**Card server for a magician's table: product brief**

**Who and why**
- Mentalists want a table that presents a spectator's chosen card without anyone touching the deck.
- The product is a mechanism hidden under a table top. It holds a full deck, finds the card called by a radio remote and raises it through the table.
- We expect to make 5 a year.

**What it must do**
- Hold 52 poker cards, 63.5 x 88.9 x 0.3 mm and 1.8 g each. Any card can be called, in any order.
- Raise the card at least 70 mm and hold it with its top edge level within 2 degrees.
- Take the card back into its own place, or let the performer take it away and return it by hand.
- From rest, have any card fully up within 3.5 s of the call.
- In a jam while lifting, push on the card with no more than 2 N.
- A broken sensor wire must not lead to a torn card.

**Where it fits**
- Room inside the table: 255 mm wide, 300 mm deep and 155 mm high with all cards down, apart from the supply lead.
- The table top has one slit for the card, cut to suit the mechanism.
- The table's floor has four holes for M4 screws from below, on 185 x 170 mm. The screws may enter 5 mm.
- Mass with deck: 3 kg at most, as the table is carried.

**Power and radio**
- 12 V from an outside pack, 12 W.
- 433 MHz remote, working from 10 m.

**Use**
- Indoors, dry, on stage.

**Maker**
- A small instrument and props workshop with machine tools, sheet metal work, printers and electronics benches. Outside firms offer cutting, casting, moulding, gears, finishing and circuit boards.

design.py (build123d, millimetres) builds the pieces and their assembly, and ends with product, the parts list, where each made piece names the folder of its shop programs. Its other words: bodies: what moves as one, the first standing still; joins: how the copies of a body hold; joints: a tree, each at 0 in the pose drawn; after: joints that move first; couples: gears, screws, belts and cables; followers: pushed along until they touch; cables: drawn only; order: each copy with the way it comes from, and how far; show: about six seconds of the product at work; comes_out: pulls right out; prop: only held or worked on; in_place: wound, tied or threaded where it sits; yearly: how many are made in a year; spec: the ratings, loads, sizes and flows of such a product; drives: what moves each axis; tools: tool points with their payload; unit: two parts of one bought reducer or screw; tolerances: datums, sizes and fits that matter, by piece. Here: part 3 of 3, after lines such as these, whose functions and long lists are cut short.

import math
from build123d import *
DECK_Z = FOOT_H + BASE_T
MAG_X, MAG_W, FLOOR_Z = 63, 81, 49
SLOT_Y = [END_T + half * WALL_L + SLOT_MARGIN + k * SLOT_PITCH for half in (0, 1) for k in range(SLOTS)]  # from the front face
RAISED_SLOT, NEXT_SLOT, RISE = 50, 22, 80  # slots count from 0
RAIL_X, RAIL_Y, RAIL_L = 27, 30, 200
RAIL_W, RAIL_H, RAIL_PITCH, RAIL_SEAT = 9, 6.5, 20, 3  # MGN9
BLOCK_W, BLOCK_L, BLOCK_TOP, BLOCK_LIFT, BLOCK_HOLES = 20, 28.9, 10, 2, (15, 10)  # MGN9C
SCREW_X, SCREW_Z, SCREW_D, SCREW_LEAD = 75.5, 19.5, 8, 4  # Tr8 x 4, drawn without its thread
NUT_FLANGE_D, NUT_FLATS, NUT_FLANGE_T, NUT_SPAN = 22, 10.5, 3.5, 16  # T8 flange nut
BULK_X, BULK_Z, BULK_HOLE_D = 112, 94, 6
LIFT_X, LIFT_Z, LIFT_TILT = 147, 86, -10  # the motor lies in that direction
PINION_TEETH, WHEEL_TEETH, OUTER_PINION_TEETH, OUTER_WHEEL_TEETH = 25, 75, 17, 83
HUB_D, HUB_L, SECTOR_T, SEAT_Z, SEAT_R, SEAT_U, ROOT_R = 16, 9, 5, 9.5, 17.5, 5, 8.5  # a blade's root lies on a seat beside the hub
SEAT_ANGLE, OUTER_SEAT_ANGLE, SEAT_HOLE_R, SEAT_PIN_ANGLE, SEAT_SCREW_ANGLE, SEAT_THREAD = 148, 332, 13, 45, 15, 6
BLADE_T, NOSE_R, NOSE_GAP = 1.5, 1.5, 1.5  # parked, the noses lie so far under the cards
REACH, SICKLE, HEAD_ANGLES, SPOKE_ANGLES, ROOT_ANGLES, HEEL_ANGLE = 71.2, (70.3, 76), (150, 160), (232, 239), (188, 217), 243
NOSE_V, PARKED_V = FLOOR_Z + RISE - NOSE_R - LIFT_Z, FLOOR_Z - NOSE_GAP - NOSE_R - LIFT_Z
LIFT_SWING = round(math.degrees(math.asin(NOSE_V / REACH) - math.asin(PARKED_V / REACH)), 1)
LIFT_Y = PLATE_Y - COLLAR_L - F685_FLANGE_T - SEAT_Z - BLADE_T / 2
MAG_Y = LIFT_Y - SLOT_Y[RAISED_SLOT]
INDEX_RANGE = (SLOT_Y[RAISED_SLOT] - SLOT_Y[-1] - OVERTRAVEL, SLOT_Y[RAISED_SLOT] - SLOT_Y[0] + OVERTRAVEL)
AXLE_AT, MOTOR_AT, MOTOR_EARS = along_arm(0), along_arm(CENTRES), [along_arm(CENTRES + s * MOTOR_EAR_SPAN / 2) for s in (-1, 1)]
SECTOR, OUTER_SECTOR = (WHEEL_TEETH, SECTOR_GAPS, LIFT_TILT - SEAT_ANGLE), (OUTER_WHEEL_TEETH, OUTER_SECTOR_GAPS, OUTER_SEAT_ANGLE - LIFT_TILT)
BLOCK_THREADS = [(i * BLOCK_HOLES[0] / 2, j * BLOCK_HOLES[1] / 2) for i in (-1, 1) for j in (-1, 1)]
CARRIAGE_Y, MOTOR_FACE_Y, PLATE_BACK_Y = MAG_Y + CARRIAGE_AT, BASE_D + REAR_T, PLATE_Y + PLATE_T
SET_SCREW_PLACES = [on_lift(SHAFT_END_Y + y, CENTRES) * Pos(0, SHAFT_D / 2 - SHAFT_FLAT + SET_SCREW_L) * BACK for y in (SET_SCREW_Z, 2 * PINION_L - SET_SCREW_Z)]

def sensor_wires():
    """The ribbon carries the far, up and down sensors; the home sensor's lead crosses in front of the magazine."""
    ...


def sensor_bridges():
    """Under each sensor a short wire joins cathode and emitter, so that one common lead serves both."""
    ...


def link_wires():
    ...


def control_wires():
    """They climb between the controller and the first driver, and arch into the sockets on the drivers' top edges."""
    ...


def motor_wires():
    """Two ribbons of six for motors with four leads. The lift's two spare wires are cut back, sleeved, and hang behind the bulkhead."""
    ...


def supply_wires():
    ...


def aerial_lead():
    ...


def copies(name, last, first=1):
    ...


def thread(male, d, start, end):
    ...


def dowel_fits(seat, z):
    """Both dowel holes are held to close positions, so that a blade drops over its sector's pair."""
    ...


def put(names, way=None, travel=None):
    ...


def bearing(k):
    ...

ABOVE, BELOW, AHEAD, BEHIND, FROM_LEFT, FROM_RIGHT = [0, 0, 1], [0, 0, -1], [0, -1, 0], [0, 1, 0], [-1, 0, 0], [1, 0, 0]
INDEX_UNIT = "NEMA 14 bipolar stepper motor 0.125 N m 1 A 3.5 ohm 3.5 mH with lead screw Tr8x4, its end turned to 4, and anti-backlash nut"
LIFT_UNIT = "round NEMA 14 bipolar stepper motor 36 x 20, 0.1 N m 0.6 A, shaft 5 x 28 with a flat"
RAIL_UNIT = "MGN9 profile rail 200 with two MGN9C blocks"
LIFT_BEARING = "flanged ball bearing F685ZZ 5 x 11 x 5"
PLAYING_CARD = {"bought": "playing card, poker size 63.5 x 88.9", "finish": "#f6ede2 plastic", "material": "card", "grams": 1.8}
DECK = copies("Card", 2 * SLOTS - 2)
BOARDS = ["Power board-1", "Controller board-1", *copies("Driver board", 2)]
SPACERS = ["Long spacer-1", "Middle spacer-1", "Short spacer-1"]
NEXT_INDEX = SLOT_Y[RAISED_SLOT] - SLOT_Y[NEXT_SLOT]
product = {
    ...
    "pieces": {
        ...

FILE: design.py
        "Lead nut": {"bought": INDEX_UNIT, "finish": "brass", "material": "brass", "grams": 11,
                     "threads": [thread(False, 3, (s * NUT_SPAN / 2, 0, 0), (s * NUT_SPAN / 2, 0, NUT_FLANGE_T)) for s in (-1, 1)]},
        "Screw bearing inner": {"bought": "BEARING 684"},
        "Screw bearing outer": {"bought": "BEARING 684"},
        "Rail": {"bought": RAIL_UNIT, "finish": "stainless steel", "material": "stainless steel", "grams": 76},
        "Rail block": {"bought": RAIL_UNIT, "finish": "blackened steel", "material": "steel", "grams": 16, "threads": [thread(False, 3, (*p, BLOCK_TOP), (*p, BLOCK_TOP - 3.2)) for p in BLOCK_THREADS]},
        "Lift motor": {"bought": LIFT_UNIT, "finish": "steel", "material": "steel", "grams": 85},
        "Lift motor shaft": {"bought": LIFT_UNIT, "finish": "stainless steel", "material": "steel", "grams": 5},
        "Lift bearing inner": {"bought": LIFT_BEARING, "finish": "steel", "material": "steel", "grams": 0.7},
        "Lift bearing outer": {"bought": LIFT_BEARING, "finish": "steel", "material": "steel", "grams": 1.5},
        "Card": {**PLAYING_CARD, "prop": True},
        "Called card": PLAYING_CARD,
    },
    "bodies": {
        "chassis": ["Base plate-1"],
        "magazine": ["Carriage-1", *copies("Rail block", 2), *copies("Carriage screw", 8), *copies("Ledge", 2), *copies("Ledge bolt", 2), *copies("Dowel", 4),
                     *copies("Comb wall", 4), "Magazine front-1", "Magazine back-1", "Home flag-1", *copies("Flag screw", 2), *copies("Front wall screw", 6),
                     *copies("Back wall screw", 6), *copies("Front ledge screw", 3), *copies("Back ledge screw", 4), "Lead nut-1", *copies("Nut screw with thread lock", 2),
                     *copies("Nut shim", 2), *copies("Nut spring washer", 2), *DECK],
        "lead screw": ["Lead screw-1", "Screw bearing inner-1"],
        "blade": ["Lift sector-1", "Lift blade-1", *copies("Blade dowel", 2), *copies("Blade screw with thread lock", 2), *copies("Lift bearing outer", 2),
                  "Counterweight-1", "Weight screw with thread lock-1"],
        "outer blade": ["Outer sector-1", "Outer blade-1", *copies("Blade dowel", 4, 3), *copies("Blade screw with thread lock", 4, 3), *copies("Lift bearing outer", 4, 3)],
        "lift rotor": ["Lift motor shaft-1", "Pinion-1", "Outer pinion-1", *copies("Set screw with thread lock", 2)],
        "called card": ["Called card-1"],
        "next card": ["Called card-2"],
    },
    "joins": [
        *[[name, "Base plate-1", "glue"] for name in copies("Foot", 4)], ["Rear buffer-1", "Rear plate-1", "glue"], ["Front buffer-1", "Bracket-11", "glue"],  # self-adhesive
        *[[f"Dowel-{k + 1}", f"Ledge-{k // 2 + 1}", "press"] for k in range(4)],
        ["Screw bearing outer-1", "Bearing block-1", "press"],
        ["Screw bearing inner-1", "Lead screw-1", "press"],  # the floating end: a push fit, size for size, that slides along the journal
        *[[name, "Base plate-1", "press"] for name in (*copies("Table nut", 4), *copies("Rail dowel", 2))],
        *[[f"{name}-{k + 1}", ("Lift sector-1", "Outer sector-1")[k // 2], "press"] for name in ("Lift bearing outer", "Blade dowel") for k in range(4)],
        *[[name, "Aerial-1", "clamp"] for name in copies("Aerial clip", 2)],
        *[[name, "Bulkhead-1", "tie"] for name in copies("Edge tie", 3)],
        *[[name, ledge, "rests"] for name in DECK for ledge in copies("Ledge", 2)],
    ],
    "joints": [
        {"name": "index", "type": "slide", "on": "chassis", "moves": "magazine", "at": [RAIL_X, CARRIAGE_Y, DECK_Z + RAIL_H], "axis": [0, 1, 0], "range": list(INDEX_RANGE), "after": {"lift": -LIFT_SWING}},
        {"name": "index screw", "type": "hinge", "on": "chassis", "moves": "lead screw", "at": [SCREW_X, MOTOR_FACE_Y, SCREW_Z], "axis": [0, 1, 0]},
        {"name": "lift", "type": "hinge", "on": "chassis", "moves": "blade", "at": [LIFT_X, LIFT_Y, LIFT_Z], "axis": [0, 1, 0], "range": [-LIFT_SWING, 0]},
        {"name": "lift rotor", "type": "hinge", "on": "chassis", "moves": "lift rotor", "at": [BULK_X + MOTOR_AT[0], PLATE_BACK_Y, BULK_Z + MOTOR_AT[1]], "axis": [0, 1, 0]},
        {"name": "outer lift", "type": "hinge", "on": "chassis", "moves": "outer blade", "at": [LIFT_X, LIFT_Y, LIFT_Z], "axis": [0, 1, 0]},
        {"name": "card rise", "type": "slide", "on": "magazine", "moves": "called card", "at": [MAG_X, LIFT_Y, FLOOR_Z + RISE], "axis": [0, 0, 1], "range": [-RISE, 0], "comes_out": True},
        {"name": "next card rise", "type": "slide", "on": "magazine", "moves": "next card", "at": [MAG_X, MAG_Y + SLOT_Y[NEXT_SLOT], FLOOR_Z], "axis": [0, 0, 1], "range": [0, RISE], "comes_out": True},
    ],
    "couples": [
        {"follows": "index screw", "drive": "index", "ratio": -360 / SCREW_LEAD, "between": ["Lead screw-1", "Lead nut-1"], "unit": True},
        {"follows": "lift rotor", "drive": "lift", "ratio": -WHEEL_TEETH / PINION_TEETH, "between": ["Pinion-1", "Lift sector-1"]},
        {"follows": "outer lift", "drive": "lift rotor", "ratio": -OUTER_PINION_TEETH / OUTER_WHEEL_TEETH, "between": ["Outer sector-1", "Outer pinion-1"]},
    ],
    "followers": [{"joint": "card rise", "between": ["Called card-1", "Lift blade-1", "Outer blade-1"], "toward": -1},
                  {"joint": "next card rise", "between": ["Called card-2", "Lift blade-1", "Outer blade-1"], "toward": -1}],
    # Index: at 50 mm/s the motor's back voltage is 6.9 V of the 11.3 V at the driver, and it still gives 0.05 N m, 25 N at the nut.
    # Lift: peak is at the motor's full 0.6 A; set to 0.2 A, it stalls at 0.09 N m, 1.6 N on the card.
    "drives": [{"joint": "index", "by": ["Index motor-1", "Lead screw-1"], "rated": 20, "peak": 40, "speed": 50, "brake": False},
               {"joint": "lift", "by": ["Lift motor-1", "Lift motor shaft-1"], "rated": 0.06, "peak": 0.25, "speed": 110, "brake": False}],
    "tools": [{"on": "Lift blade-1", "at": [LIFT_X - math.sqrt(REACH ** 2 - NOSE_V ** 2), LIFT_Y, FLOOR_Z + RISE], "payload_kg": 0.002}],
    # 12 V, 2 A: outside pack > supply terminal > red and black lead > power board (2 A fuse, series diode, suppressor) > link > controller board.
    # Motor rail, 12 V, 0.8 A: controller board > motor switch, which cuts both drives > control leads > driver boards.
    # 5 V, 70 mA: the power board's 7805 > the four sensors' lamps. 3.3 V: a regulator each on the controller board (40 mA) and the driver boards (15 mA).
    # Index motor, 1 A a phase: the left driver board, by the outer loop. Lift motor, set to 0.2 A: the right driver board, whose trimmer faces outward, by the inner loop.
    # Home sensor: green, white and blue lead > the power board's 3-way plug. Far, up and down sensors: rainbow ribbon > its 9-way plug.
    # All four > link > controller inputs PC0-PC3. The firmware, which must index only while the down sensor is lit, is not part of this design.
    # Aerial: coaxial lead > the controller board's receiver. There is no brake, encoder or fan, and no cable moves.
    # Leads end at their sockets' mouths: the crimped plugs are not drawn
    "cables": [*sensor_wires(), *sensor_bridges(), *link_wires(), *control_wires(), *motor_wires(), *supply_wires(), aerial_lead()],
    "order": [
        put("Base plate-1"), put(copies("Table nut", 4), BELOW, 10), put(copies("Rail dowel", 2), ABOVE, 10), put(copies("Foot", 4), BELOW, 10),
        put("Bulkhead-1", ABOVE, 10), put(copies("Bulkhead screw", 3), BELOW, 16),
        {"group": "pillow", "steps": [put("Bearing block-1"), put(["Screw bearing outer-1", "Screw bearing inner-1"], BEHIND, 10)]},
        put("@pillow", ABOVE, 125), put(copies("Bearing block screw", 2), BELOW, 14),
        put("Side guard-1", ABOVE, 125), put(copies("Angle screw", 2), ABOVE, 125),
        put(copies("Bracket", 10, 9), ABOVE, 125), put(copies("Angle screw", 4, 3), ABOVE, 125),
        {"group": "boards", "steps": [put("Board tray-1"), *[step for k in (3, 2, 1, 0) for step in (
            put(copies("Bracket", 2 * k + 2, 2 * k + 1), ABOVE, 90), put(copies("Bracket screw", 2 * k + 2, 2 * k + 1), ABOVE, 90),
            *[put(name, FROM_LEFT, 10) for name in SPACERS[k:k + 1]],
            {"put": [BOARDS[k]], "path": [[-22, 0, 0], [0, 0, 90]]}, put(copies("Board screw", 2 * k + 2, 2 * k + 1), FROM_LEFT, 10))],
            put("Board screw-9", FROM_LEFT, 10), put("Spacer nut-1", FROM_RIGHT, 30)]},
        put("Motor switch-1", AHEAD, 30), put("Switch nut-1", BEHIND, 20),
        put(["Rail-1", *copies("Rail block", 2)], ABOVE, 125), put(copies("Rail screw", 6), ABOVE, 125),
        put("Carriage-1", ABOVE, 125), put(copies("Carriage screw", 8), ABOVE, 125),
        {"group": "front stop", "steps": [put("Bracket-11"), put("Front buffer-1", BEHIND, 10)]},
        put("@front stop", ABOVE, 125), put("Angle screw-5", ABOVE, 125),
        put(copies("Optical sensor", 4, 2), ABOVE, 125), put(copies("Sensor screw", 6), ABOVE, 125),
        put("Blade guide-1", ABOVE, 125), put(copies("Guide screw", 2), BELOW, 14),
        {"group": "blade", "steps": [put("Lift sector-1"), put(bearing(1), AHEAD, 10), put(bearing(2), BEHIND, 10), put(copies("Blade dowel", 2), BEHIND, 10),
                                     put("Lift blade-1", BEHIND, 10), put(copies("Blade screw with thread lock", 2), BEHIND, 10),
                                     put("Counterweight-1", AHEAD, 20), put("Weight screw with thread lock-1", BEHIND, 10)]},
        {"group": "outer blade", "steps": [put("Outer sector-1"), put(bearing(3), BEHIND, 10), put(bearing(4), AHEAD, 10), put(copies("Blade dowel", 4, 3), AHEAD, 10),
                                           put("Outer blade-1", AHEAD, 10), put(copies("Blade screw with thread lock", 4, 3), AHEAD, 10)]},
        {"group": "lift drive", "steps": [put("Motor plate-1"), put("Lift axle-1", AHEAD, 10), put("Axle washer-2", BEHIND, 10), put("Axle screw-2", BEHIND, 10),
                                          put(["Lift motor-1", "Lift motor shaft-1"], BEHIND, 35), put(copies("Lift motor screw with thread lock", 2), BEHIND, 30),
                                          put("Outer pinion-1", AHEAD, 35), put("@outer blade", AHEAD, 35), put("Bearing spacer-1", AHEAD, 20), put("@blade", AHEAD, 25),
                                          put("Pinion-1", AHEAD, 20), put(copies("Set screw with thread lock", 2), list(SET_SCREW_PLACES[0].z_axis.direction), 15),
                                          put("Bearing spring-1", AHEAD, 10), put("Axle washer-1", AHEAD, 10), put("Axle screw-1", AHEAD, 10),
                                          put(copies("Pillar", 3), AHEAD, 40), put(copies("Pillar screw", 6, 4), BEHIND, 30)]},
        put("@lift drive", ABOVE, 130), put(copies("Pillar screw", 3), AHEAD, 125),
        {"group": "left ledge", "steps": [put("Ledge-1"), put(copies("Dowel", 2), ABOVE, 10)]},
        {"group": "right ledge", "steps": [put("Ledge-2"), put(copies("Dowel", 4, 3), ABOVE, 10)]},
        {"group": "magazine face", "steps": [put("Magazine front-1"), put("Home flag-1", BELOW, 15), put(copies("Flag screw", 2), AHEAD, 10)]},
        {"group": "magazine", "steps": [put("Magazine back-1"), put("@left ledge", AHEAD, 20), put("@right ledge", AHEAD, 20), put(copies("Back ledge screw", 4), BEHIND, 20),
                                        put(["Comb wall-2", "Comb wall-4"], ABOVE, 100), put(copies("Back wall screw", 6), BEHIND, 20), put(["Comb wall-1", "Comb wall-3"], ABOVE, 100),
                                        put("@magazine face", AHEAD, 20), put([*copies("Front wall screw", 6), *copies("Front ledge screw", 3)], AHEAD, 20),
                                        put("Lead nut-1", BELOW, 20), put(copies("Nut shim", 2), BEHIND, 10), put(copies("Nut spring washer", 2), BEHIND, 10),
                                        put(copies("Nut screw with thread lock", 2), BEHIND, 10)]},
        {"put": ["@magazine"], "path": [[0, 30, 0], [0, 0, 130]]}, put(copies("Ledge bolt", 2), FROM_LEFT, 30),
        {"group": "index drive", "steps": [put("Rear plate-1"), put(["Index motor-1", "Lead screw-1"], BEHIND, 235), put(copies("Index motor screw with thread lock", 4), AHEAD, 235),
                                           put("Ribbon clamp-1", BEHIND, 40), put(copies("Clamp screw", 2), AHEAD, 20), put("Rear buffer-1", AHEAD, 20)]},
        put("@index drive", BEHIND, 235), put(copies("Rear plate screw", 2), BEHIND, 40),  # the screw is wound into the nut
        {"group": "front bar", "steps": [put("Front bar-1"), put("Bar plate-1", AHEAD, 20), put(copies("Bar plate screw", 2), BEHIND, 10),
                                         put("Optical sensor-1", BEHIND, 10), put("Home sensor screw-1", BEHIND, 15),
                                         put("Sensor guard-1", BEHIND, 15), put(copies("Sensor guard screw", 2), BEHIND, 15)]},
        put("@front bar", AHEAD, 30), put(copies("Bar screw", 3), ABOVE, 140),
        {"group": "aerial", "steps": [put(["Aerial-1", "Aerial elbow-1"]), put("Aerial clip-2", FROM_LEFT, 140), put("Aerial clip-1", FROM_LEFT, 15)]},
        {"put": ["@aerial"], "path": [[0, -0.5, 0.5], [0, -30, 0]]}, put(copies("Clip screw", 2), AHEAD, 20),
        {"put": ["@boards"], "path": [[0, 0, 0.5], [120, 0, 0]]}, put(copies("Tray screw", 3), ABOVE, 125),
        *[{"put": [name], "in_place": "tied"} for name in (*copies("Edge tie", 3), *copies("Ribbon tie", 2), "Bundle tie-1")], put("Supply terminal-1", ABOVE, 20),
        put([*DECK, *copies("Called card", 2)], ABOVE, 100),
    ],
    "show": [{"move": {"lift": -LIFT_SWING}, "seconds": 1}, {"move": {"index": NEXT_INDEX}, "seconds": 1.7}, {"move": {"lift": 0}, "seconds": 1},
             {"move": {"lift": -LIFT_SWING}, "seconds": 1}, {"move": {"index": 0}, "seconds": 1.7}, {"move": {"lift": 0}, "seconds": 1}],
    "tolerances": {"Lift blade": dowel_fits(SEAT_ANGLE, BLADE_T / 2), "Outer blade": dowel_fits(OUTER_SEAT_ANGLE, BLADE_T / 2),
                   "Lift sector": dowel_fits(SECTOR[2], SEAT_Z - 2), "Outer sector": dowel_fits(OUTER_SECTOR[2], SEAT_Z - 2)},
    "spec": {"grams": 2300, "volts": 12, "watts": 12},
}
